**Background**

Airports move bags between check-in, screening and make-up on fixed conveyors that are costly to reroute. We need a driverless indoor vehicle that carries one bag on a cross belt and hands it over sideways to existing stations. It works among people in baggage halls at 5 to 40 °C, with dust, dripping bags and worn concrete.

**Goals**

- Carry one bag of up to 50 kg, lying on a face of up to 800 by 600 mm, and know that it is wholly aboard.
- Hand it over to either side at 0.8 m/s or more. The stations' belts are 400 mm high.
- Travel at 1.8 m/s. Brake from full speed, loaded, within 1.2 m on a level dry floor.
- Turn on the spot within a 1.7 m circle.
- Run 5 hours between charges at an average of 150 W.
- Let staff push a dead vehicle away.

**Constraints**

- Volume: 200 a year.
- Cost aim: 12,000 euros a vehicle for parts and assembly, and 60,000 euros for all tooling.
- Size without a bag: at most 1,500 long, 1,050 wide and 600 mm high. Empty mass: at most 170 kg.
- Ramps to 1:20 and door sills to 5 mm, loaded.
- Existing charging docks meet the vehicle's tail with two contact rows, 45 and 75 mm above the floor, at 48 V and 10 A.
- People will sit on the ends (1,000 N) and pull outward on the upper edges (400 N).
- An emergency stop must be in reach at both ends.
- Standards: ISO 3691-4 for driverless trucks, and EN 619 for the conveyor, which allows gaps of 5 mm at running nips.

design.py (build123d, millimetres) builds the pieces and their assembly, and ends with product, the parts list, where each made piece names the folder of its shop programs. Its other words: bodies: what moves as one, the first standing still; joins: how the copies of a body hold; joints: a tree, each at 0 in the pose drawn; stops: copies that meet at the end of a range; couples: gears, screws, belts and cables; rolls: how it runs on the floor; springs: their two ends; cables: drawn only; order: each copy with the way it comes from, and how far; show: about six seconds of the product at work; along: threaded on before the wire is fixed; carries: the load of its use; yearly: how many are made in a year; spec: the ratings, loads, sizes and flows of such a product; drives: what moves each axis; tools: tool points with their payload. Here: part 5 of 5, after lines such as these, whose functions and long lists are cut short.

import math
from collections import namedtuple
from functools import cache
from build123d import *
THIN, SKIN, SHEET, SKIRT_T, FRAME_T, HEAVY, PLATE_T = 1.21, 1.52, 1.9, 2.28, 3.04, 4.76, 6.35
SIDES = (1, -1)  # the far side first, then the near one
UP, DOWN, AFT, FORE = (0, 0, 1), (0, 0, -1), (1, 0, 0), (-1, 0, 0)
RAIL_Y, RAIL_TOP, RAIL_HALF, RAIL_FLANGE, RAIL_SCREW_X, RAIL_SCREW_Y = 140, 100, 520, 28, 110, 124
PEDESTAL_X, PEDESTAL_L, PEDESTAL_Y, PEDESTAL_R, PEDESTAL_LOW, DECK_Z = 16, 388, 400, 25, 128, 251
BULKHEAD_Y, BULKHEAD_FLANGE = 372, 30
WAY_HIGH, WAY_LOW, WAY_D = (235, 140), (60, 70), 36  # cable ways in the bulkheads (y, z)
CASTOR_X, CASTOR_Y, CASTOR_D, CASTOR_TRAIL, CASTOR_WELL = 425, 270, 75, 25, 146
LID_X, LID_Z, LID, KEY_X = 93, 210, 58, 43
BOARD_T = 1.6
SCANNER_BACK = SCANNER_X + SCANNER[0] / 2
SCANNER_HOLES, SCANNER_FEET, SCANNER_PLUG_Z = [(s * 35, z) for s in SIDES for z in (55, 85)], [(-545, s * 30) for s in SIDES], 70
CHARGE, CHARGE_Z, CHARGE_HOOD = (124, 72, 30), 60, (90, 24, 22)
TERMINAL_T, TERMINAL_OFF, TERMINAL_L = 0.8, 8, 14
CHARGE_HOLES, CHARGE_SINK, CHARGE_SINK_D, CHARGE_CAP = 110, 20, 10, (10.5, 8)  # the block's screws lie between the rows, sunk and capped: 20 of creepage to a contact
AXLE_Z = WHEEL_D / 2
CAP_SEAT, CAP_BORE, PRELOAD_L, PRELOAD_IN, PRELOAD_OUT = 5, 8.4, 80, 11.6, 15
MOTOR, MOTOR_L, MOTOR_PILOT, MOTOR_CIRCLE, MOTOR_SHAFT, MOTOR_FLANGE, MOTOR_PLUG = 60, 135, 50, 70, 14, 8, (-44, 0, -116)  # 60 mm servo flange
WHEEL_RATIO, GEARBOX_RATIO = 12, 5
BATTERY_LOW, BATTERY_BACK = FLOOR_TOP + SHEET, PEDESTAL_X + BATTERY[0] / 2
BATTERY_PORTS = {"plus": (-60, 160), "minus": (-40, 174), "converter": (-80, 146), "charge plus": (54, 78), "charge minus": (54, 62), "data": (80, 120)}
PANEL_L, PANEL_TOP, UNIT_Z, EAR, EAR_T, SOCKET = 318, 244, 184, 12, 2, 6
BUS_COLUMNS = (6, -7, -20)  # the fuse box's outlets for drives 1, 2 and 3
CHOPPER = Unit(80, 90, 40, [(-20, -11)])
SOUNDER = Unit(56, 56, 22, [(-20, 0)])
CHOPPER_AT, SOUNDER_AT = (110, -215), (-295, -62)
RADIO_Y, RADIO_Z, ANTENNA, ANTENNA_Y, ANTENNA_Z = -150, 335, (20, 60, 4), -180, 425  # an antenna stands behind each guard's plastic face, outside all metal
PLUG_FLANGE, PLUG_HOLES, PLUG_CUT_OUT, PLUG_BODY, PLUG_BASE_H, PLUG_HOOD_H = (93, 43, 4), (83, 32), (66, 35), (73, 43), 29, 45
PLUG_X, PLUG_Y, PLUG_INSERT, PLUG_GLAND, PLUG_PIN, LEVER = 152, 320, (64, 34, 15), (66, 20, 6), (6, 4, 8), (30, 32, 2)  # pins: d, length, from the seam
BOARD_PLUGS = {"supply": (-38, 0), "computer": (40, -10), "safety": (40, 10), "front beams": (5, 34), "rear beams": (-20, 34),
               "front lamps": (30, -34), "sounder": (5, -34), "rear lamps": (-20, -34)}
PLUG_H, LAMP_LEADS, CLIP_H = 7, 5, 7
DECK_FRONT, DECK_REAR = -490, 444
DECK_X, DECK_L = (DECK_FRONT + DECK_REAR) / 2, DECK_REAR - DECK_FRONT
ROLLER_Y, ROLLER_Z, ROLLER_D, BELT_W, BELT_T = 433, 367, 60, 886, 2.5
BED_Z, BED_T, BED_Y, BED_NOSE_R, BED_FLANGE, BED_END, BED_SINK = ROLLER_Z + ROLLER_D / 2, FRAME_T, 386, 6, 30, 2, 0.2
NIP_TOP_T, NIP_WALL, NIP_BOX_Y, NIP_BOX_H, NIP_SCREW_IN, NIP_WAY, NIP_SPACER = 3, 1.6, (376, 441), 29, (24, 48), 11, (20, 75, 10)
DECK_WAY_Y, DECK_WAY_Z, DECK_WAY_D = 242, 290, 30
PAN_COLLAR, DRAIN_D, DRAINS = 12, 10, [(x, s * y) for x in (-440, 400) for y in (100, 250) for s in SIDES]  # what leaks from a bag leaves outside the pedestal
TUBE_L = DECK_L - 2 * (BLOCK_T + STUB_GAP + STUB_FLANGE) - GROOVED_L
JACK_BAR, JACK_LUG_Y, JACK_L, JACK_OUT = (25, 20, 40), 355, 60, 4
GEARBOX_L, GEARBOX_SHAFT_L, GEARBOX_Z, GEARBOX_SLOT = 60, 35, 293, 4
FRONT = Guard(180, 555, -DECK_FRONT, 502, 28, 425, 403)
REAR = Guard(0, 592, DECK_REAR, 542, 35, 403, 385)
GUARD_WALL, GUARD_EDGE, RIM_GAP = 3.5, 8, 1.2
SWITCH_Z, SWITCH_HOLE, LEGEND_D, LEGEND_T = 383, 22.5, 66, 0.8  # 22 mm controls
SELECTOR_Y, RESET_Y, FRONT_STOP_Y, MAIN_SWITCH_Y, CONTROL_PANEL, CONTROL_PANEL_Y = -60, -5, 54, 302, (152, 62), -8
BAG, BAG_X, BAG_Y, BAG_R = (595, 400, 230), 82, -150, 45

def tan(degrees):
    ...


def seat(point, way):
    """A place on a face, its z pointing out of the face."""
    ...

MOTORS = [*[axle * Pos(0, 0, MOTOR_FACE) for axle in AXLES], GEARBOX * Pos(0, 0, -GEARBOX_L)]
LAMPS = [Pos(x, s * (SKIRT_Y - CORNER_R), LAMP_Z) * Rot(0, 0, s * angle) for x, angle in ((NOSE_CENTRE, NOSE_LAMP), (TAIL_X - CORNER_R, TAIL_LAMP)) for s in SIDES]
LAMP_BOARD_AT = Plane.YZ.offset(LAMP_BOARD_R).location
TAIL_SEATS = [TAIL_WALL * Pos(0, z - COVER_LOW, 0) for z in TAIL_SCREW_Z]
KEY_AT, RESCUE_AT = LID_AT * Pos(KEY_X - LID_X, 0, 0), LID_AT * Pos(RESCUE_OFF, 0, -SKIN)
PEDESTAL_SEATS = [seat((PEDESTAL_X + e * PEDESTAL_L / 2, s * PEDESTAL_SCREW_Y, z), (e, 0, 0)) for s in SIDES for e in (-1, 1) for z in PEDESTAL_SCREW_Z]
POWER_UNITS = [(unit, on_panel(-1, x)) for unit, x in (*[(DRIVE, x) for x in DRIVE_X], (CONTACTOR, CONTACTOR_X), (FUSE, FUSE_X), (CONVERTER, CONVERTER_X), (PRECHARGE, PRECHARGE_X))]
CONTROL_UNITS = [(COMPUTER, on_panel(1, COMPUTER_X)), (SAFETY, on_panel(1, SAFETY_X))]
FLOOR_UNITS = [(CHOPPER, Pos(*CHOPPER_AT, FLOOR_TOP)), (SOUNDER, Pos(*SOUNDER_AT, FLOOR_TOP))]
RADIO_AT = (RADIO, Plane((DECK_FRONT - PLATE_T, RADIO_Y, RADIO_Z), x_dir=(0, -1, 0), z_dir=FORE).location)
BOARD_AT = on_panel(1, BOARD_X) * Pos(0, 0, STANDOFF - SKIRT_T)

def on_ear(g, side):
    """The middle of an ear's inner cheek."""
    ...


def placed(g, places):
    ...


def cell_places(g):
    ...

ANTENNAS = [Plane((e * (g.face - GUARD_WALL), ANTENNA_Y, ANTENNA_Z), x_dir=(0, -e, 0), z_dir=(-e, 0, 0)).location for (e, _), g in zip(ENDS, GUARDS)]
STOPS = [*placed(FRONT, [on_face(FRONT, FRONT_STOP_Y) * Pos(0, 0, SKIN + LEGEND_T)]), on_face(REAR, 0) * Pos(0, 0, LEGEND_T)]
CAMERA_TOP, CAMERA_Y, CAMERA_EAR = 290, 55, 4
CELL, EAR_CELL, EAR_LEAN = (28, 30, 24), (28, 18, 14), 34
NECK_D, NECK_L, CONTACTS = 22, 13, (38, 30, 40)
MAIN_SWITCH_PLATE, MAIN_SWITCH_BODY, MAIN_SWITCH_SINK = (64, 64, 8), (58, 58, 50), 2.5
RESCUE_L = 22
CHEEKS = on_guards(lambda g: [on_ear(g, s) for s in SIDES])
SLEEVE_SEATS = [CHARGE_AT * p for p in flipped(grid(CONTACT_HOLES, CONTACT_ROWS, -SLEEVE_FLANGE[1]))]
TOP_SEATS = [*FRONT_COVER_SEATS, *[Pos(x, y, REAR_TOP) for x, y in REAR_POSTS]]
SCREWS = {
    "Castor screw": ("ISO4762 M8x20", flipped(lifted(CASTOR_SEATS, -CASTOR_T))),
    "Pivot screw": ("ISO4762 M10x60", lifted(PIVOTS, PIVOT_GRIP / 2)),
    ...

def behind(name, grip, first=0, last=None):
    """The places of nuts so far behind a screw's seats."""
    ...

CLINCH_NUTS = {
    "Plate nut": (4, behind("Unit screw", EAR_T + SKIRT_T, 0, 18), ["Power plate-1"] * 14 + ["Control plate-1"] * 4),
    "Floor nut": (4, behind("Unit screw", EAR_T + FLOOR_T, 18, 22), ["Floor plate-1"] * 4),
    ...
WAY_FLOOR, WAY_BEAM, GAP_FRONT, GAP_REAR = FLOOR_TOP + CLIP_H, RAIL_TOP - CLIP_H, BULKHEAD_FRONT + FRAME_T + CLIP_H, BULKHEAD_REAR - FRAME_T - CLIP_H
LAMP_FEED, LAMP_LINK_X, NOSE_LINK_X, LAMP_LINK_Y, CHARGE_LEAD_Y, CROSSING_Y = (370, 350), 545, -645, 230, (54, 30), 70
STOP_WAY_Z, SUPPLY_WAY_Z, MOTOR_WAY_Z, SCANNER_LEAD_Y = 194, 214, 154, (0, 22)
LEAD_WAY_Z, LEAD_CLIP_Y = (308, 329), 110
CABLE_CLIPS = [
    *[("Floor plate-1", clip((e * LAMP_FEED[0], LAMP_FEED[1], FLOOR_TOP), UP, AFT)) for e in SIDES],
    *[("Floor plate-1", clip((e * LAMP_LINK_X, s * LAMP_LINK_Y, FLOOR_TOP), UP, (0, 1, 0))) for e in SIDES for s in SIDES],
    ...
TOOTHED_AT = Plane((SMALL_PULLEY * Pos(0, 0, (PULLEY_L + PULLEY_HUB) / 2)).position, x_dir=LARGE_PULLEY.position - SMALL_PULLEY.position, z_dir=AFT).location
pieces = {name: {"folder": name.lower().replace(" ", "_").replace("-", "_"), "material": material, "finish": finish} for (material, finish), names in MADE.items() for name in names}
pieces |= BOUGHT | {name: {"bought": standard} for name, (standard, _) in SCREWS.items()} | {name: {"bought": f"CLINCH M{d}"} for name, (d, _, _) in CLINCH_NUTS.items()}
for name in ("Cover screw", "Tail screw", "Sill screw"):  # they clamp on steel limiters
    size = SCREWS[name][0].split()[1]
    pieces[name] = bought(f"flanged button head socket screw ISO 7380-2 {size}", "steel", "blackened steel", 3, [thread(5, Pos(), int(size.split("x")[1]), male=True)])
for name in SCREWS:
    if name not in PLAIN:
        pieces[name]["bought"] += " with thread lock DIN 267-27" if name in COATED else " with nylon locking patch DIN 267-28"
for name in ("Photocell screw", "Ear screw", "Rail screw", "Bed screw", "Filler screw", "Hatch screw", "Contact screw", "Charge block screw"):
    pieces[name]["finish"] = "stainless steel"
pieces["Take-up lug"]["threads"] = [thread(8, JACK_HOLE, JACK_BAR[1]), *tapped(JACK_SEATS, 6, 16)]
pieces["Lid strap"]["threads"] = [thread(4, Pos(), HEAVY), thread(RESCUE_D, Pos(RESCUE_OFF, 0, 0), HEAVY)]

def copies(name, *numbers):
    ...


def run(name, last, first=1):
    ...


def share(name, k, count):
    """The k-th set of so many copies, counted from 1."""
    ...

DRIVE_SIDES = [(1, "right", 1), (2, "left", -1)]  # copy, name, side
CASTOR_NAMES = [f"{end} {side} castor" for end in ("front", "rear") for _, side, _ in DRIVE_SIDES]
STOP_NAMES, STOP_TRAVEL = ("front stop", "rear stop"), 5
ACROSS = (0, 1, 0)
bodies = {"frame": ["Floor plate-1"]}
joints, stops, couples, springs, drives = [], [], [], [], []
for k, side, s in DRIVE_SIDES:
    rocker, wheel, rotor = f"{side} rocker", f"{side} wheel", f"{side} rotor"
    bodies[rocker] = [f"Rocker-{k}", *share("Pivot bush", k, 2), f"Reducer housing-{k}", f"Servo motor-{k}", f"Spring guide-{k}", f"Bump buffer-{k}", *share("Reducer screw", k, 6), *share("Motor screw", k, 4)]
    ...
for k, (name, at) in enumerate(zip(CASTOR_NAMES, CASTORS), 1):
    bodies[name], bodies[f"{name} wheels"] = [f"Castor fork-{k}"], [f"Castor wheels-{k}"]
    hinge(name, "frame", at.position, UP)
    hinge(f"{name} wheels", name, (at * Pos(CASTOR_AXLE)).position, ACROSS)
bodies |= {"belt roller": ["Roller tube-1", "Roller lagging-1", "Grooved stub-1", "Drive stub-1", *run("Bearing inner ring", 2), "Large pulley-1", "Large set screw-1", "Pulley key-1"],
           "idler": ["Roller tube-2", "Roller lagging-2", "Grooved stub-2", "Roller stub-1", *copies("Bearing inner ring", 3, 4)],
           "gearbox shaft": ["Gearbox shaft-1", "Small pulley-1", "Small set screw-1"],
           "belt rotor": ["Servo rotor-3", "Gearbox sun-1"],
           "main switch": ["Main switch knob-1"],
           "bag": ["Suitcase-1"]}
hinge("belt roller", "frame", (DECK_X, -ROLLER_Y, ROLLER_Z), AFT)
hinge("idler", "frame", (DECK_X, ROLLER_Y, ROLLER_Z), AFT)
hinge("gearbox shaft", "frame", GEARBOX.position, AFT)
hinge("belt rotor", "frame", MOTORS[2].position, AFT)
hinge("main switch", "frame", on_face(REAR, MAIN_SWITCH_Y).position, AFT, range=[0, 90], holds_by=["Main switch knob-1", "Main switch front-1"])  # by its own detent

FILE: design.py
couples += [{"follows": "idler", "drive": "belt roller", "between": ["Roller lagging-2", "Roller lagging-1"], "belt": "Belt-1"},
            {"follows": "gearbox shaft", "drive": "belt roller", "between": ["Small pulley-1", "Large pulley-1"], "belt": "Toothed belt-1"},
            {"follows": "belt rotor", "drive": "gearbox shaft", "ratio": GEARBOX_RATIO, "between": ["Gearbox sun-1", "Gearbox shaft-1"], "unit": True}]
drives.append({"joint": "belt roller", "by": ["Servo motor-3", "Servo rotor-3"], "rated": 11, "peak": 28, "speed": 1800, "brake": True})
for k, (name, at, inward) in enumerate(zip(STOP_NAMES, STOPS, (AFT, FORE)), 1):
    bodies[name] = [f"Stop head-{k}"]
    joints.append({"name": name, "type": "slide", "on": "frame", "moves": name, "at": list(at.position), "axis": list(inward), "range": [0, STOP_TRAVEL], "holds_by": [f"Stop head-{k}", f"Stop collar-{k}"]})
BAG_TRAVEL = 220
joints.append({"name": "bag", "type": "slide", "on": "frame", "moves": "bag", "at": [BAG_X, BAG_Y, BED_Z + BELT_T], "axis": [0, -1, 0], "range": [0, BAG_TRAVEL], "loose": True})


# ---- Joins: the tub, the rollers and the covers' small parts are MIG or TIG welded
def joined(kind, one, others):
    return [[other, one, kind] for other in others]


ROLLER_STUBS = ["Grooved stub-1", "Drive stub-1", "Grooved stub-2", "Roller stub-1"]
TAIL_CORNERS, END_PLATES = ["Far tail corner-1", "Near tail corner-1"], ["End plate-1", "Drive end plate-1"]
joins = [
    *joined("weld", "Floor plate-1", [*run("Frame rail", 2), *run("Bulkhead", 2), *run("Pivot lug", 4), "Nose skirt-1", "Tail skirt-1", *TAIL_CORNERS, *run("Short post", 6), *run("Long post", 8)]),
    *[j for k in (1, 2) for j in joined("weld", f"Frame rail-{k}", [*run("Castor beam", 2), *run("Bulkhead", 2)])],
    *joined("weld", "Bulkhead-1", run("Cleat nut", 2)), *joined("weld", "Bulkhead-2", [*run("Pivot lug", 4), *run("Cleat nut", 4, 3)]),
    *joined("weld", "Castor beam-1", [*run("Hump post", 2), *run("Castor nut", 8)]), *joined("weld", "Castor beam-2", run("Castor nut", 16, 9)),
    *[j for k in (1, 2) for j in joined("weld", f"Bulkhead-{k}", share("Plate brace", k, 2))], ["Tail tab-1", "Tail skirt-1", "weld"],
    ["Arch lip-1", "Far wheel cover-1", "weld"], ["Arch lip-2", "Near wheel cover-1", "weld"], ["Lid strap-1", "Near pedestal side-1", "weld"],
    *joined("weld", "Roller tube-1", ROLLER_STUBS[:2]), *joined("weld", "Roller tube-2", ROLLER_STUBS[2:]),
    *[[f"Bearing inner ring-{k}", stub, "press"] for k, stub in enumerate(ROLLER_STUBS, 1)],
    *[j for k in (1, 2) for j in joined("press", f"Rocker-{k}", [*share("Pivot bush", k, 2), f"Spring guide-{k}"])],
    *[[f"Roller lagging-{k}", f"Roller tube-{k}", "glue"] for k in (1, 2)],
    *[j for k, plate in enumerate(END_PLATES, 1) for j in (*joined("press", plate, [*share("Block dowel", k, 2), *share("Beam dowel", k, 2)]), *joined("snap", plate, share("End plate grommet", k, 2)))],
    *[[f"{name}-{n}", host, "press"] for name, (_, _, hosts) in CLINCH_NUTS.items() for n, host in enumerate(hosts, 1)],
    *joined("press", "Floor plate-1", [*run("Buffer stud", 2), *run("Battery stud", 2)]),
    *joined("press", "Far side skirt-1", run("Skirt stud", 3)), *joined("press", "Near side skirt-1", run("Skirt stud", 6, 4)),
    *[[f"Cable clip-{n}", host, "glue"] for n, (host, _) in enumerate(CABLE_CLIPS, 1)], *joined("glue", "Bulkhead-1", run("Motor cable clip", 2)),
    *joined("glue", "Drive end plate-1", run("Lead clip", 4)), ["Battery pad-1", "Battery strap-1", "glue"],
    *joined("press", "Control plate-1", run("Standoff", 4)),
    *joined("glue", "Nose skirt-1", run("Lamp lens", 2)), *[[f"Lamp lens-{n}", corner, "glue"] for n, corner in enumerate(TAIL_CORNERS, 3)],
    ["Bulkhead grommet-1", "Bulkhead-1", "snap"], *joined("snap", "Bulkhead-2", copies("Bulkhead grommet", 2, 3)),
    ["Antenna-1", "Front guard-1", "glue"], ["Antenna-2", "Rear guard-1", "glue"], *joined("press", "Charge block-1", run("Counterbore cap", 2)),
    *joined("clamp", "Locking lever-1", ["Signal socket-1", "Signal plug-1"]), *joined("clamp", "Locking lever-2", ["Power socket-1", "Power plug-1"]),
]


# ---- Order of assembly
def out_of(at):
    """The way that a place's z points."""
    return tuple(round(v, 4) + 0.0 for v in Plane(at).z_dir)


def put(names, way=None, travel=60):
    step = {"put": [names] if isinstance(names, str) else names}
    return step | ({"from": list(way), "travel": travel} if way else {})


def led(names, *path):
    return put(names) | {"path": [list(move) for move in path]}


def group(name, *steps):
    return {"group": name, "steps": list(steps)}


def straight_in(name, seats, travel, numbers=()):
    """Steps that bring a piece's copies onto their seats, one step for each direction."""
    ways = {}
    for n in numbers or range(1, len(seats) + 1):
        ways.setdefault(out_of(seats[n - 1]), []).append(f"{name}-{n}")
    return [put(names, way, travel) for way, names in ways.items()]


def fasten(name, *numbers, deep=0):
    standard, seats = SCREWS[name]
    return straight_in(name, seats, float(standard.split("x")[1]) + deep + 2, numbers)


def clinched(host):
    """Steps that lay a sheet piece down and press its nuts in."""
    nuts = {name: [n for n, piece in enumerate(hosts, 1) if piece == host] for name, (_, _, hosts) in CLINCH_NUTS.items()}
    return [put(host), *[step for name, numbers in nuts.items() if numbers for step in straight_in(name, CLINCH_NUTS[name][1], 4, numbers)]]


def span(k, count):
    return range((k - 1) * count + 1, k * count + 1)


def drive_module(k, side, s):
    out, inward = (0, s, 0), (0, -s, 0)
    return [
        group(f"{side} module", put(f"Rocker-{k}"), put(f"Pivot bush-{2 * k - 1}", out, 15), put(f"Pivot bush-{2 * k}", inward, 15), put(f"Pivot sleeve-{k}", out, 30), put(f"Spring guide-{k}", UP, 25),
              put(f"Bump buffer-{k}", UP, 12), put([f"Reducer housing-{k}", f"Reducer hub-{k}", f"Reducer sun-{k}"], out, 30), *fasten("Reducer screw", *span(k, 6)),
              put([f"Servo motor-{k}", f"Servo rotor-{k}"], inward, 35), *fasten("Motor screw", *span(k, 4))),
        put(f"Buffer-{k}", UP, 10),
        led(f"@{side} module", (0, 0, 75), (0, s * 280, 0)), *fasten("Pivot screw", k),
        *[led(f"Pivot {name}-{k}", (0, -s * 20, 0), (-25, 0, 0), (0, 0, 230)) for name in ("washer", "nut")],
        group(f"{side} spring", put(f"Preload screw-{k}"), put(f"Spring cap-{k}", UP, PRELOAD_L), put(f"Setting nut-{k}", UP, PRELOAD_L),
              put(f"Spring bracket-{k}", UP, 15), put(f"Preload nut-{k}", UP, 10), put(f"Rocker spring-{k}", DOWN, 50)),
        led(f"@{side} spring", (0, 0, 24), (6, 0, 0), (0, s * 120, 0)), *fasten("Spring bracket screw", *span(k, 2)),
        put(f"Wheel housing-{k}", UP, 160), *fasten("Housing screw", *span(k, 2))]


def flank(k, side, s):
    """Wheel, side skirt and wheel cover go on from the side, under the deck."""
    out, name = (0, s, 0), "Far" if s > 0 else "Near"
    return [put([f"Wheel rim-{k}", f"Tyre-{k}"], out, 100), *fasten("Rim screw", *span(k, 6)),
            group(f"{side} skirt", put(f"{name} side skirt-1"), put(share("Skirt stud", k, 3), DOWN, 15)), put(f"@{side} skirt", out, 40), led(share("Skirt nut", k, 3), (0, 0, 75), (0, s * 60, 0)),
            group(f"{side} wheel cover", put(f"{name} wheel cover-1"), put(f"Arch lip-{k}", (0, -s, 0), 20)), put(f"@{side} wheel cover", out, 40), *fasten("Cover screw", *[8 + n for n in span(k, 3)])]


def lamp(k):
    inward = tuple(-v for v in out_of(LAMPS[k - 1] * LAMP_BOARD_AT))
    return [group(f"lamp {k}", put(f"Lamp lens-{k}"), put(f"Lamp board-{k}", inward, 10), *fasten("Lamp screw", *span(k, 2))),
            led(f"@lamp {k}", [12 * v for v in inward], (0, 0, 80))]


def roller(k, name, stubs):
    return group(name, put(f"Roller tube-{k}"), put(stubs[0], FORE, 20), put(stubs[1], AFT, 20), put(f"Roller lagging-{k}", AFT, TUBE_L + 80),
                 *[step for n, way in zip(span(k, 2), (FORE, AFT)) for step in (put(f"Bearing block-{n}", way, 70), put([f"Bearing inner ring-{n}", f"Bearing outer ring-{n}"], way, 70))])


def plate_fittings(k, end, out):
    return [put(share("End plate grommet", k, 2), out, 12), put([*share("Block dowel", k, 2), *share("Beam dowel", k, 2)], [-v for v in out], 10),
            put(f"Take-up lug-{k}", out, 10), *fasten("Lug screw", *span(k, 2)), put(f"{end} stop post-1", out, 10), *fasten("Stop post screw", k)]


def jack(k):
    return [group(f"jack {k}", put(f"Jack screw-{k}"), put(f"Jack nut-{k}", ACROSS, JACK_L)), put(f"@jack {k}", (0, -1, 0), JACK_L)]


def guard_steps(k, g, end, out, cells, fittings):
    inward, back = tuple(-v for v in out), out_of(placed(g, cell_places(g))[0])
    ear_steps = [step for n in span(k, 2) for step in (put(f"Ear photocell-{n}", [-v for v in out_of(CHEEKS[n - 1])], 10), put(f"Ear plate-{n}", out_of(CHEEKS[n - 1]), 10), *fasten("Ear screw", *span(n, 2)))]
    return [put(run(f"{end} guard bracket", 2), out, 40), *fasten("Bracket screw", *span(k, 4)),
            group(f"guard {k}", put(f"{end} guard-1"), put(f"Antenna-{k}", inward, 10), *fittings,
                  put(f"Stop legend-{k}", out, 10), put([f"Stop collar-{k}", f"Stop head-{k}"], out, 20), put(f"Stop contacts-{k}", inward, 20), *ear_steps),
            put(f"@guard {k}", out, 170), *straight_in("Sill limiter", SCREWS["Sill screw"][1], 8, span(k, 2)), *fasten("Sill screw", *span(k, 2)),
            *straight_in("Rail limiter", SCREWS["Rail screw"][1], 8, span(k, 2)),
            group(f"liner {k}", put(f"{end} liner-1"), put(run(cells, 5), [-v for v in back], 10), *fasten("Photocell screw", *span(k, 10))),
            led(f"@liner {k}", (0, 0, 15), (60 * inward[0], 0, 0), (0, 0, 150)), *fasten("Rail screw", *span(k, 2))]


NEAR, FAR = (0, -1, 0), ACROSS
TO_LARGE_PULLEY = Plane(TOOTHED_AT).x_dir
# Service, with the vehicle on the floor. Wheels, electronics and the springs' setting nuts are reached from the side, the charge block from behind.
# Jacks and take-up screws take an open spanner once a liner is lifted (two screws); guards, stop buttons and main switch stay on.
# For battery, lamps, scanner and drive modules the deck (58 kg) is hoisted: main switch off, pedestal sides off, the two plugs pulled, the four cleat screws out,
# and four eye bolts DIN 580 M6 in place of the rail screws. To change a spring, the tub is then jacked until the rocker lies on its buffer; 13 of its setting nut free it.
order = [
    group("floor", *clinched("Floor plate-1"), put([*run("Buffer stud", 2), *run("Battery stud", 2)], DOWN, 20)),
    *[group(f"rail {k}", *clinched(f"Frame rail-{k}")) for k in (1, 2)],
    *[group(f"bulkhead {k}", *clinched(f"Bulkhead-{k}"), put(share("Cleat nut", k, 2), inward, 10), put(share("Plate brace", k, 2), inward, BULKHEAD_FLANGE))
      for k, inward in ((1, AFT), (2, FORE))],
    group("tail tab", *clinched("Tail tab-1")), group("tail skirt", *clinched("Tail skirt-1")),
    group("tub", put("@floor"), put(["@rail 1", "@rail 2"], UP, 20), put([*run("Short post", 6), *run("Long post", 8)], UP, 20), put(["@bulkhead 1", "@bulkhead 2"], UP, 100),
          led(run("Pivot lug", 4), (0, 0, 5), (-40, 0, 0), (0, 0, 240)),
          put(run("Castor beam", 2), UP, 20), put([*run("Hump post", 2), *run("Castor nut", 16)], UP, 30), put("Nose skirt-1", UP, 100),
          put(TAIL_CORNERS, UP, 100), put("@tail skirt", AFT, 150), put("@tail tab", FORE, 20)),
    put("@tub"),
    put("Bulkhead grommet-1", FORE, 10), put(copies("Bulkhead grommet", 2, 3), AFT, 10),
    *[led(f"Cable clip-{n}", [40 * v for v in out_of(at)], *[(-0.25 * at.position.X, 0, 0)] * (out_of(at) == DOWN), (0, 0, 200)) for n, (_, at) in enumerate(CABLE_CLIPS, 1)],
    put(run("Motor cable clip", 2), AFT, 10),
    *[put([f"Castor plate-{k}", f"Castor fork-{k}", f"Castor wheels-{k}"], DOWN, 100) for k in range(1, 5)], *fasten("Castor screw"),
    *[step for module in DRIVE_SIDES for step in drive_module(*module)],
    *[step for k in range(1, 5) for step in lamp(k)],
    group("charge block", put("Charge block-1"), put(run("Charge contact", 2), AFT, 10), put(run("Contact sleeve", 4), FORE, 30), put(run("Ring terminal", 2), FORE, 10), *fasten("Contact screw")),
    put("@charge block", AFT, 20), put(run("Charge block limiter", 2), AFT, CHARGE[2] + 2), *fasten("Charge block screw", deep=CHARGE_SINK), put(run("Counterbore cap", 2), AFT, 10),
    group("scanner", *clinched("Scanner bracket-1"), put(["Scanner body-1", "Scanner hood-1"], FORE, 60), *fasten("Scanner screw")),
    led("@scanner", (-5, 0, 0), (0, 0, 120)), *fasten("Scanner foot screw"),
    put("Static strap-1", UP, 40), *fasten("Static strap screw"), put(["Brake chopper-1", "Sounder-1"], UP, 100), *fasten("Unit screw", *range(19, 23)),
    group("power plate", *clinched("Power plate-1"), put([*run("Servo drive", 3), "Contactor-1", "Main fuse-1", "Converter-1", "Precharge relay-1"], NEAR, 20), *fasten("Unit screw", *range(1, 15))),
    group("control plate", *clinched("Control plate-1"), put(run("Standoff", 4), NEAR, 15), put(["Computer-1", "Safety controller-1", "Interface board-1"], FAR, 20),
          *fasten("Unit screw", *range(15, 19)), *fasten("Board screw")),
    put(["@power plate", "@control plate"], UP, 160), *fasten("Plate screw"), *fasten("Brace screw"),
    put("Battery tray-1", UP, 240), put("Battery-1", UP, 240),
    group("battery strap", put("Battery strap-1"), put("Battery pad-1", DOWN, 20)), put("@battery strap", UP, 240), put(run("Battery nut", 2), UP, 15),
    group("near pedestal side", put("Near pedestal side-1"), put("Lid strap-1", FAR, 10), put("Rescue socket-1", FAR, 10), put("Service lid-1", NEAR, 10), *fasten("Lid screw"),
          put("Key switch-1", NEAR, 40), put("Key switch nut-1", FAR, 40)),
    put(["Front cover-1", "Rear cover-1"], UP, 220), *straight_in("Cover limiter", [*TOP_SEATS, *TAIL_SEATS], 8), *fasten("Tail screw"), *fasten("Cover screw", *range(1, 9)),
    put("Scanner guard-1", UP, 30), *fasten("Scanner guard screw"),
    roller(1, "drive roller", ROLLER_STUBS[:2]), roller(2, "idler roller", ROLLER_STUBS[2:]),
    group("small pulley", put("Toothed belt-1"), led("Small pulley-1", 100 * TO_LARGE_PULLEY, (45, 0, 0))),
    group("front plate", put("End plate-1"), *plate_fittings(1, "Front", FORE), put("Front stay-1", AFT, 10), *fasten("Stay screw")),
    group("pan", *clinched("Deck pan-1"), put(["Signal socket-1", "Power socket-1"], DOWN, 20), *fasten("Flange screw"), put("Pan hatch-1", DOWN, 10), *fasten("Pan hatch screw")),
    group("deck", put("Drive end plate-1"), *plate_fittings(2, "Rear", AFT), put(run("Lead clip", 4), AFT, 10),
          put(["Gearbox housing-1", "Gearbox sun-1", "Gearbox shaft-1"], FORE, 50), *fasten("Gearbox screw"), put(["Servo motor-3", "Servo rotor-3"], FORE, 35), *fasten("Motor screw", *span(3, 4)),
          put([*run("Deck beam", 2), *run("Bed rail", 3)], FORE, 20), *fasten("Deck frame screw", *span(2, 7)),
          put(["@drive roller", "@idler roller"], FORE, 60), *fasten("Block screw", 3, 4), put("Take-up block-2", AFT, 10), *fasten("Take-up screw", 3, 4),
          put("Slider bed-1", UP, 30), *fasten("Bed screw"), put("Bed filler-1", UP, 30), *fasten("Filler screw"),
          put("Belt-1") | {"in_place": "threaded"},  # slid on from the front with the idler backed off, which gives 19 of slack; the guide needs 16 to climb a stub
          put("@front plate", FORE, 30), *fasten("Deck frame screw", *span(1, 7)), *fasten("Block screw", 1, 2), put("Take-up block-1", FORE, 10), *fasten("Take-up screw", 1, 2),
          put(run("Nip spacer", 4), DOWN, 20), put(run("Nip guard", 2), DOWN, 40), *fasten("Nip guard screw", deep=NIP_BOX_H),
          *jack(1), *jack(2),  # the nip guards hold the bearing blocks square: their screws are tight before the belt is tensioned, and stay so until it is slack again
          put("@pan", DOWN, 100), *fasten("Pan screw"), put(run("Deck cleat", 4), DOWN, 10), put(run("Deck washer", 4), DOWN, 10), *fasten("Deck bolt"),
          put("Pulley key-1", FAR, 10), put("Large pulley-1", AFT, 45), put("@small pulley", AFT, 45), put("Large set screw-1", UP, 15), put("Small set screw-1", UP, 15),
          put("Rear stay-1", AFT, 10), put("Stay washer-1", AFT, 10), *fasten("Rear stay screw")),
    put("@deck", UP, 170), put(run("Deck washer", 6, 5), FORE, 10), put(run("Deck washer", 8, 7), AFT, 10), *fasten("Cleat screw"),
    *[step for k, (name, s) in enumerate(zip(("Signal", "Power"), SIDES), 1)
      for step in (led(f"{name} plug-1", (0, 0, -20), (0, s * 120, 0)), led(f"Locking lever-{k}", (10, 0, 0), (0, 0, -70), (0, s * 120, 0)))],
    put("@near pedestal side", NEAR, 120), put("Far pedestal side-1", FAR, 120),
    *[led(f"Pedestal screw-{n}", [12 * v for v in out_of(at)], (0, math.copysign(120, at.position.Y), 0)) for n, at in enumerate(PEDESTAL_SEATS, 1)],
    *[step for module in DRIVE_SIDES for step in flank(*module)],
    put(["Camera-1", "Radio-1"], FORE, 20), *fasten("Camera screw"), *fasten("Unit screw", 23, 24),
    *guard_steps(1, FRONT, "Front", FORE, "Beam sender",
                 [put("Camera hatch-1", (-0.7, 0, -0.7), 40), *fasten("Hatch screw"), *straight_in("Hatch nut", behind("Hatch screw", 0), 10),
                  put("Control panel-1", FORE, 10), put(["Mode selector-1", "Reset button-1"], FORE, 20), put(run("Button contacts", 2), AFT, 20)]),
    *guard_steps(2, REAR, "Rear", AFT, "Beam receiver", [put(["Main switch front-1", "Main switch knob-1"], AFT, 20), put("Main switch body-1", FORE, 20), *fasten("Main switch screw")]),
    put("Suitcase-1", UP, 150),
]

# ---- Wiring
# 48 V rail, from the 20 Ah battery, 30 A rated and 71 A at the three motors' peak, in 10 mm2: plus > 80 A fuse > main switch (100 A) > contactor (100 A) > plus bar;
# minus straight to the minus bar. From the bars, each drive and the brake chopper has its own 30 A fuse and its own pair of 4 mm2.
# The precharge relay bridges the contactor through 22 ohm (2.3 A) for 0.4 s before it closes. The chopper takes the 430 J of a loaded stop when the battery is full.
# 24 V rail, 4 A of the converter's 6; the converter is tapped off ahead of the contactor through the 5 A fuse. The interface board fuses each branch: computer 34 W with
# camera and radio (2 A), safety controller 47 W with all that it feeds (2.5 A), beams 7 W (0.5 A), lamps and sounder 5 W (0.5 A), its own logic (0.25 A).
# Charging, 48 V 10 A: the two tail contacts go to a fused port on the battery, which switches it on only at a charger.
# Motors, 10 A rated and 30 A peak: drive 1 left wheel, drive 2 right wheel, drive 3 belt. One hybrid cable each carries phases, 24 V brake and safety encoder.
# The wheels' drives ramp within 18 N m, which the tyres pass on a floor with a friction of 0.5.
# Safety controller, all on two channels: both stop buttons, scanner, reset button, mode selector and key switch. It feeds the scanner and the coils of contactor and
# precharge relay. One cable from drive to drive carries safe torque off, the 24 V for logic and brakes, and CANopen Safety, on which it reads each wheel's safe speed
# and direction, switches the scanner's fields and holds reversing to a creep. A stop is of category 1: the motors brake the vehicle, and only at standstill,
# or after 1.2 s, torque is taken off, the contactor drops and the holding brakes close.
# Pushing a dead vehicle: a hand-held 24 V pack is plugged in behind the service lid, and the key switch lays it straight on both wheel brakes, through
# terminals on drives 2 and 1 that need no power of their own. Its other contacts keep the drives off.
# Computer: the scanner's range data on Ethernet; camera and radio, each powered through its data cable; CAN to the safety controller, battery and interface board.
# The radio rides in the front guard, and a coaxial lead runs from it to each guard's antenna.
# Two plugs carry all that goes to the deck. Near side: both leads of the main switch, and the belt's motor; the contacts that stay live are the finger-safe ones.
# Far side: camera, radio, both stop buttons, selector and reset button, and both leads of the light beams. With that plug out, the stop circuit is open.
# Interface board: outputs for the four lamps and the sounder; seven inputs, one for each light beam. An 8-core lead loops through each guard's heads, with a core for each receiver.
POWER, BRANCH, HYBRID, DATA, SIGNAL, LINK = 5.5, 4, 7, 5, 4, 3  # cable diameters
BEND = 3.25  # bend radius in diameters
PLUS, MINUS, MOTOR_SHEATH, SHEATH, SAFE_SHEATH = "red plastic", "black plastic", "orange plastic", "grey plastic", "yellow plastic"


def cable(d, finish, *corners, ends_on="frame"):
    """Straight runs between the corners, each corner bent round."""
    points = [Vector(c) for c in corners]
    ways = [(b - a).normalized() for a, b in zip(points, points[1:])]
    marks = [(points[0], ways[0])]
    for point, a, b in zip(points[1:], ways, ways[1:]):
        reach = BEND * d * tan(a.get_angle(b) / 2)
        marks += [(point - a * reach, a), (point + b * reach, b)]
    marks.append((points[-1], ways[-1]))
    kept = [mark for mark, after in zip(marks, marks[1:]) if (mark[0] - after[0]).length > 1] + marks[-1:]
    on = ["frame"] * (len(kept) - 2) + [ends_on] * 2
    return {"d": d, "finish": finish, "through": [[body, [round(v, 2) for v in p], [round(v, 4) for v in way]] for body, (p, way) in zip(on, kept)]}


def port(place, out):
    """Where a cable leaves a socket, and its first corner so far out."""
    return [place.position, (place * Pos(0, 0, out)).position]


def socket(mounted, x, y, lane=None, out=None):
    """A unit's socket, and the corner straight out from it in the lane that far from the middle."""
    unit, at = mounted
    return port(at * Pos(x, y, unit.depth + SOCKET), out or lane - RAIL_Y - unit.depth - SOCKET)


def board_plug(name, lane):
    at = BOARD_AT * Pos(*BOARD_PLUGS[name], BOARD_T + PLUG_H)
    return port(at, lane - at.position.Y)

def battery_port(name, x):
    y, z = BATTERY_PORTS[name]
    return [(BATTERY_BACK + SOCKET, y, z), (x, y, z)]


def motor_plug(k, out):
    return port(MOTORS[k] * seat(MOTOR_PLUG, FORE), out)


def lamp_plug(k, side):
    return port(LAMPS[k] * LAMP_BOARD_AT * seat((side * LAMP_LEADS / 2, 0, -PLUG_H), DOWN), 35)


def into(ends):
    return ends[::-1]


def cell_port(g, k, side, out):
    """The plug on a beam head's back (side 0) or on one of its sides."""
    x, y, z = cell_places(g)[k].position
    return port(Rot(0, 0, g.turn) * (seat((x + CELL[2] - 7, y + side * CELL[0] / 2, z), (0, side, 0)) if side else seat((x + CELL[2], y, z), AFT)), out)


def beam_chain(g):
    ear_plug = Pos(0, 0, -GUARD_WALL) * Rot(EAR_LEAN, 0, 0) * seat((0, 0, -EAR_CELL[2]), DOWN)
    links = [cable(SIGNAL, SHEATH, *cell_port(g, k, 1, 15), *into(cell_port(g, k + 1, -1, 15))) for k in range(4)]
    return links + [cable(SIGNAL, SHEATH, *cell_port(g, k, 0, 18), *into(port(placed(g, [on_ear(g, s)])[0] * ear_plug, 16))) for k, s in ((0, -1), (4, 1))]


def under_contacts(y, x, drop):
    return port(seat((x, -y, SWITCH_Z - CONTACTS[1] / 2), DOWN), drop)


def floor_run(x, y, dx=0, dy=0):
    """Two corners, one on each side of a clip on the floor."""
    return [(x - dx, y - dy, WAY_FLOOR), (x + dx, y + dy, WAY_FLOOR)]


def beam_run(e, y):
    return [(e * (CASTOR_X + dx), y, WAY_BEAM) for dx in (-80, 15)]


def key_port(x, y, lane):
    return port(KEY_AT * seat((x, y, -38), DOWN), PEDESTAL_Y - 38 - lane)


def to_plug(y, z):
    """The last corner of a lead, under a deck plug, and its end in the gland."""
    return [(PLUG_X, y, z), (PLUG_X, y, DECK_Z - PLUG_BASE_H - PLUG_HOOD_H - PLUG_GLAND[2])]


def from_socket(y, z):
    """Where a lead leaves a deck socket's back, and its first corner above the pan."""
    return [(PLUG_X, y, DECK_Z + SHEET + PAN_COLLAR), (PLUG_X, y, z)]


def plugged(d, finish, source, z, *onward):
    """Both halves of a signal lead: from its source along its lane and round under the plug, then from the socket's back up to z and onward."""
    x, y, level = source[-1]
    drop = [(x, y, LOOP_Z)] if x > LOOP_X - 1 else [(LOOP_X, y, level), (LOOP_X, y, LOOP_Z)]
    return [cable(d, finish, *source, *drop, *to_plug(y, LOOP_Z)), cable(d, finish, *from_socket(y, z), *onward)]


def antenna_port(k, out):
    return port(ANTENNAS[k] * seat((0, -ANTENNA[1] / 2, ANTENNA[2] / 2), (0, -1, 0)), out)


def switch_lead(z, x, y):
    """A battery lead from the drive end plate's grommet, through its two clips, to the main switch."""
    way = DECK_REAR + PLATE_T + CLIP_H
    return [(x, -185, z), (way, -LEAD_CLIP_Y - 25, z), (way, LEAD_CLIP_Y + 25, z), (512, 200, z), (512, y, z), (512, y, SWITCH_Z), (SWITCH_BACK, y, SWITCH_Z)]


DRIVE_1, DRIVE_2, DRIVE_3, CONTACTOR_AT, FUSE_AT, CONVERTER_AT, PRECHARGE_AT = POWER_UNITS
COMPUTER_AT, SAFETY_AT = CONTROL_UNITS
SWITCH_BACK, STOP_BACK = REAR.face - GUARD_WALL - MAIN_SWITCH_BODY[2], REAR.face - GUARD_WALL - CONTACTS[2]
LOOP_X, LOOP_Z, FAN_X = 100, 140, (-400, 300)  # the leads hang in a loop under the plugs, and gather toward the end plates' grommets
LANES = dict(zip(("rear beams", "front beams", "selector", "rear stop", "front stop", "radio", "camera"), range(PLUG_Y - 27, PLUG_Y + 28, 9)))
FUSE_LANE, CONTACTOR_LANE, MOTOR_LANE = (-PLUG_Y + 18 * k for k in (1, 0, -1))
TERMINALS = [at * Pos(-TERMINAL_OFF, 0, TERMINAL_L) for at in SLEEVE_SEATS[:2]]
cables = [
    # 48 V
    cable(POWER, PLUS, *battery_port("plus", 188), (188, -250, 160), *into(socket(FUSE_AT, 19, -24, 250))),
    cable(POWER, PLUS, *socket(FUSE_AT, 6, -24, 272), (105, -272, 145), *to_plug(FUSE_LANE, LOOP_Z)),
    cable(POWER, PLUS, *from_socket(FUSE_LANE, DECK_WAY_Z - 2), (180, -238, DECK_WAY_Z - 2), (480, -238, DECK_WAY_Z - 2), *switch_lead(LEAD_WAY_Z[0], 480, 312)),
    cable(POWER, PLUS, *socket(CONTACTOR_AT, 14, 30, 300), (LOOP_X, -310, LOOP_Z), *to_plug(CONTACTOR_LANE, LOOP_Z)),
    cable(POWER, PLUS, *from_socket(CONTACTOR_LANE, DECK_WAY_Z + 3), (192, -248, DECK_WAY_Z + 3), (488, -248, DECK_WAY_Z + 3), *switch_lead(LEAD_WAY_Z[1], 488, 292)),
    cable(POWER, PLUS, *socket(CONTACTOR_AT, 0, 30, 224), *into(socket(FUSE_AT, 19, 30, 224))),
    cable(POWER, MINUS, *battery_port("minus", 196), (196, -250, 174), *into(socket(FUSE_AT, 19, -10, 250))),
    *[cable(BRANCH, finish, *socket(FUSE_AT, column, row, lane), *into(socket(drive, 7, row, lane)))
      for drive, column, lane in zip(POWER_UNITS, BUS_COLUMNS, (248, 240, 232)) for finish, row in ((PLUS, 30), (MINUS, -10))],
    cable(HYBRID, MOTOR_SHEATH, *socket(FUSE_AT, 19, -36, 226), *into(socket(FLOOR_UNITS[0], *CHOPPER.sockets[0], out=76))),
    *[cable(LINK, finish, *socket(CONTACTOR_AT, 14, row, 214), *into(socket(PRECHARGE_AT, 0, row, 214))) for finish, row in ((SAFE_SHEATH, 10), (PLUS, -10), (PLUS, -30))],
    cable(LINK, PLUS, *socket(CONTACTOR_AT, -14, 10, 214), *into(socket(FUSE_AT, 19, 10, 214))),
    cable(LINK, PLUS, *socket(FUSE_AT, 6, 10, 228), *into(socket(CONVERTER_AT, -7, 10, 228))),
    cable(LINK, MINUS, *battery_port("converter", 180), (180, -234, 146), *into(socket(CONVERTER_AT, 0, -38, 234))),
    # Charging
    cable(SIGNAL, PLUS, *battery_port("charge plus", 260), *beam_run(1, CHARGE_LEAD_Y[0]), *into(port(TERMINALS[0], 35))),
    cable(SIGNAL, MINUS, *battery_port("charge minus", 260), *beam_run(1, CHARGE_LEAD_Y[1]), *into(port(TERMINALS[1], 35))),
    # Motors; the wheels' cables hang in a loop that follows the rocker
    cable(HYBRID, MOTOR_SHEATH, *socket(DRIVE_1, -7, -30, 250), (-130, -250, AXLE_Z), *into(motor_plug(1, 86)), ends_on="left rocker"),
    cable(HYBRID, MOTOR_SHEATH, *socket(DRIVE_2, -7, -30, 264), (GAP_FRONT, -264, MOTOR_WAY_Z), (GAP_FRONT, 178, MOTOR_WAY_Z), *into(motor_plug(0, MOTOR_PLUG[0] - GAP_FRONT)), ends_on="right rocker"),
    cable(HYBRID, MOTOR_SHEATH, *socket(DRIVE_3, -7, -30, 285), (65, -285, 146), (110, -325, 122), *to_plug(MOTOR_LANE, 122)),
    cable(HYBRID, MOTOR_SHEATH, *from_socket(MOTOR_LANE, GEARBOX_Z), (205, -260, GEARBOX_Z), *into(motor_plug(2, 36))),
    # Brake release
    cable(LINK, SHEATH, *port(RESCUE_AT * seat((0, 0, -RESCUE_L), DOWN), 31.5), *into(key_port(4, 0, 345))),
    cable(LINK, SHEATH, *key_port(-3, -4, 290), (-73, -290, LID_Z - 4), *into(socket(DRIVE_2, 7, -20, 290))),
    cable(LINK, SHEATH, *socket(DRIVE_2, -7, -20, 228), *into(socket(DRIVE_1, 7, -20, 228))),
    # 24 V and data
    cable(DATA, SHEATH, *socket(CONVERTER_AT, 7, 30, 236), (GAP_REAR, -236, SUPPLY_WAY_Z), (GAP_REAR, 205, SUPPLY_WAY_Z), *into(board_plug("supply", 205))),
    cable(DATA, SHEATH, *board_plug("safety", 238), *into(socket(SAFETY_AT, -7, 10, 238))),
    cable(DATA, SHEATH, *board_plug("computer", 278), *into(socket(COMPUTER_AT, -30, -10, 278))),
    cable(DATA, SHEATH, *socket(COMPUTER_AT, -30, 10, 238), *into(socket(SAFETY_AT, 7, 10, 238))),
    cable(SIGNAL, SHEATH, *battery_port("data", 186), (186, 262, 120), (60, 262, 130), *into(socket(SAFETY_AT, -7, -30, 262))),
    *plugged(DATA, SHEATH, socket(COMPUTER_AT, -30, 30, LANES["radio"]), DECK_WAY_Z, (FAN_X[0], DECK_WAY_Y, DECK_WAY_Z), (-543, DECK_WAY_Y, DECK_WAY_Z), *into(socket(RADIO_AT, -30, 0, out=18.5))),
    cable(LINK, MINUS, socket(RADIO_AT, 30, 12, out=1)[0], *into(antenna_port(0, ANTENNA_Z - ANTENNA[1] / 2 - RADIO_Z - 12))),
    cable(LINK, MINUS, *socket(RADIO_AT, 30, -12, out=14), (-538, -243, 281), (570, -243, 281), *into(antenna_port(1, 30))),
    *plugged(DATA, SHEATH, socket(COMPUTER_AT, 0, 30, LANES["camera"]), 285, (FAN_X[0], 247, 285), (-528, 247, 285), (-528, 120, 272), (-528, CAMERA_Y, 272)),
    cable(DATA, SHEATH, *socket(COMPUTER_AT, 0, -38, 235), (-130, *WAY_HIGH), (-255, *WAY_HIGH), (-255, SCANNER_LEAD_Y[1], 112), *beam_run(-1, SCANNER_LEAD_Y[1]),
          (-478, 5, SCANNER_PLUG_Z), (SCANNER_BACK, 5, SCANNER_PLUG_Z)),
    # Stop circuit
    cable(SIGNAL, SAFE_SHEATH, *socket(SAFETY_AT, 7, -10, 255), (GAP_FRONT, 255, STOP_WAY_Z), (GAP_FRONT, -240, STOP_WAY_Z), *into(socket(DRIVE_1, -7, 10, 240))),
    *[cable(SIGNAL, SAFE_SHEATH, *socket(a, 7, 10, 232), *into(socket(b, -7, 10, 232))) for a, b in ((DRIVE_1, DRIVE_2), (DRIVE_2, DRIVE_3))],
    cable(SIGNAL, SAFE_SHEATH, *socket(SAFETY_AT, 7, 20, 264), (GAP_FRONT, 264, SUPPLY_WAY_Z), (GAP_FRONT, -280, SUPPLY_WAY_Z), *into(key_port(-3, 4, 280))),
    cable(SIGNAL, SAFE_SHEATH, *socket(SAFETY_AT, -7, -10, 258), (GAP_REAR, 258, STOP_WAY_Z), (GAP_REAR, -276, STOP_WAY_Z), *into(socket(CONTACTOR_AT, 0, 20, 276))),
    cable(DATA, SAFE_SHEATH, *socket(SAFETY_AT, 7, -30, 241), (-130, 241, 146), (-215, 241, 146), (-215, 0, 112), *beam_run(-1, SCANNER_LEAD_Y[0]), (-478, -5, SCANNER_PLUG_Z), (SCANNER_BACK, -5, SCANNER_PLUG_Z)),
    *plugged(SIGNAL, SAFE_SHEATH, socket(SAFETY_AT, 7, 30, LANES["front stop"]), 285, (FAN_X[0], 237, 285), (-515, 237, 285), (-515, 120, 305), *into(under_contacts(FRONT_STOP_Y, -520, 48))),
    *plugged(SIGNAL, SAFE_SHEATH, socket(SAFETY_AT, -7, 30, LANES["rear stop"]), 285, (FAN_X[1], 237, 285), (490, 237, 285), (490, 110, 285), (490, 0, SWITCH_Z), (STOP_BACK, 0, SWITCH_Z)),
    *plugged(SIGNAL, SAFE_SHEATH, socket(SAFETY_AT, -7, 20, LANES["selector"]), 305, (FAN_X[0], 237, 295), (-515, 237, 295), *into(under_contacts(SELECTOR_Y, -520, 28))),
    cable(LINK, SAFE_SHEATH, *under_contacts(SELECTOR_Y, -538, 20), *into(under_contacts(RESET_Y, -538, 20))),
    # Beams, lamps and sounder
    *plugged(SIGNAL, SHEATH, board_plug("front beams", LANES["front beams"]), 295, (FAN_X[0], 247, 295), (-536, 247, 295), *into(cell_port(FRONT, 1, 0, 20))),
    *plugged(SIGNAL, SHEATH, board_plug("rear beams", LANES["rear beams"]), 295, (FAN_X[1], 247, 295), (502, 247, 295), *into(cell_port(REAR, 3, 0, 21))),
    *beam_chain(FRONT), *beam_chain(REAR),
    cable(SIGNAL, SHEATH, *board_plug("sounder", 241), (60, 241, 134), (-230, 241, 134), (-230, SOUNDER_AT[1], 134), *into(socket(FLOOR_UNITS[1], *SOUNDER.sockets[0], out=80))),
    cable(SIGNAL, SHEATH, *board_plug("front lamps", 229), (35, 229, 134), (-192, 229, 134), (-245, 229, 70), *floor_run(-LAMP_FEED[0], LAMP_FEED[1], dx=-30), *into(lamp_plug(0, -1))),
    cable(SIGNAL, SHEATH, *lamp_plug(0, 1), *floor_run(-LAMP_LINK_X, LAMP_LINK_Y, dy=-25), *floor_run(NOSE_LINK_X, 0, dy=-70),
          *floor_run(-LAMP_LINK_X, -LAMP_LINK_Y, dy=-25), *into(lamp_plug(1, -1))),
    cable(SIGNAL, SHEATH, *board_plug("rear lamps", 235), (165, *WAY_HIGH), (250, *WAY_HIGH), *floor_run(*LAMP_FEED, dx=30), *into(lamp_plug(2, 1))),
    cable(SIGNAL, SHEATH, *lamp_plug(2, -1), *floor_run(LAMP_LINK_X, 0, dy=-LAMP_LINK_Y - 25), *into(lamp_plug(3, 1))),
]

BELT_TURN = round(math.degrees(BAG_TRAVEL / (ROLLER_D / 2 + BELT_T)))
product = {
    "name": "Airport baggage vehicle with a cross belt",
    "yearly": 200,
    "pieces": pieces, "bodies": bodies, "joins": joins, "joints": joints, "stops": stops, "couples": couples, "springs": springs, "drives": drives,
    "rolls": {"along": list(FORE), "wheels": [*[[f"{side} wheel", f"Tyre-{k}"] for k, side, _ in DRIVE_SIDES], *[[f"{name} wheels", f"Castor wheels-{k}"] for k, name in enumerate(CASTOR_NAMES, 1)]]},
    "tools": [{"on": "Belt-1", "at": [DECK_X, 0, BED_Z + BELT_T], "payload_kg": 50}],
    "carries": [{"on": ["Slider bed-1"], "newtons": 500}],
    "cables": cables, "order": order,
    "show": [{"light": True, "move": {"roll": 700}, "seconds": 2}, {"move": {"belt roller": BELT_TURN, "bag": BAG_TRAVEL}, "seconds": 1.2},
             {"move": {"belt roller": 0, "bag": 0}, "seconds": 1.2}, {"move": {"roll": 1400}, "seconds": 2}],
    "spec": {"size": [1342, 947, None], "grams": 130000,
             "volts": 48, "watts": 150, "run_hours": 5},
}
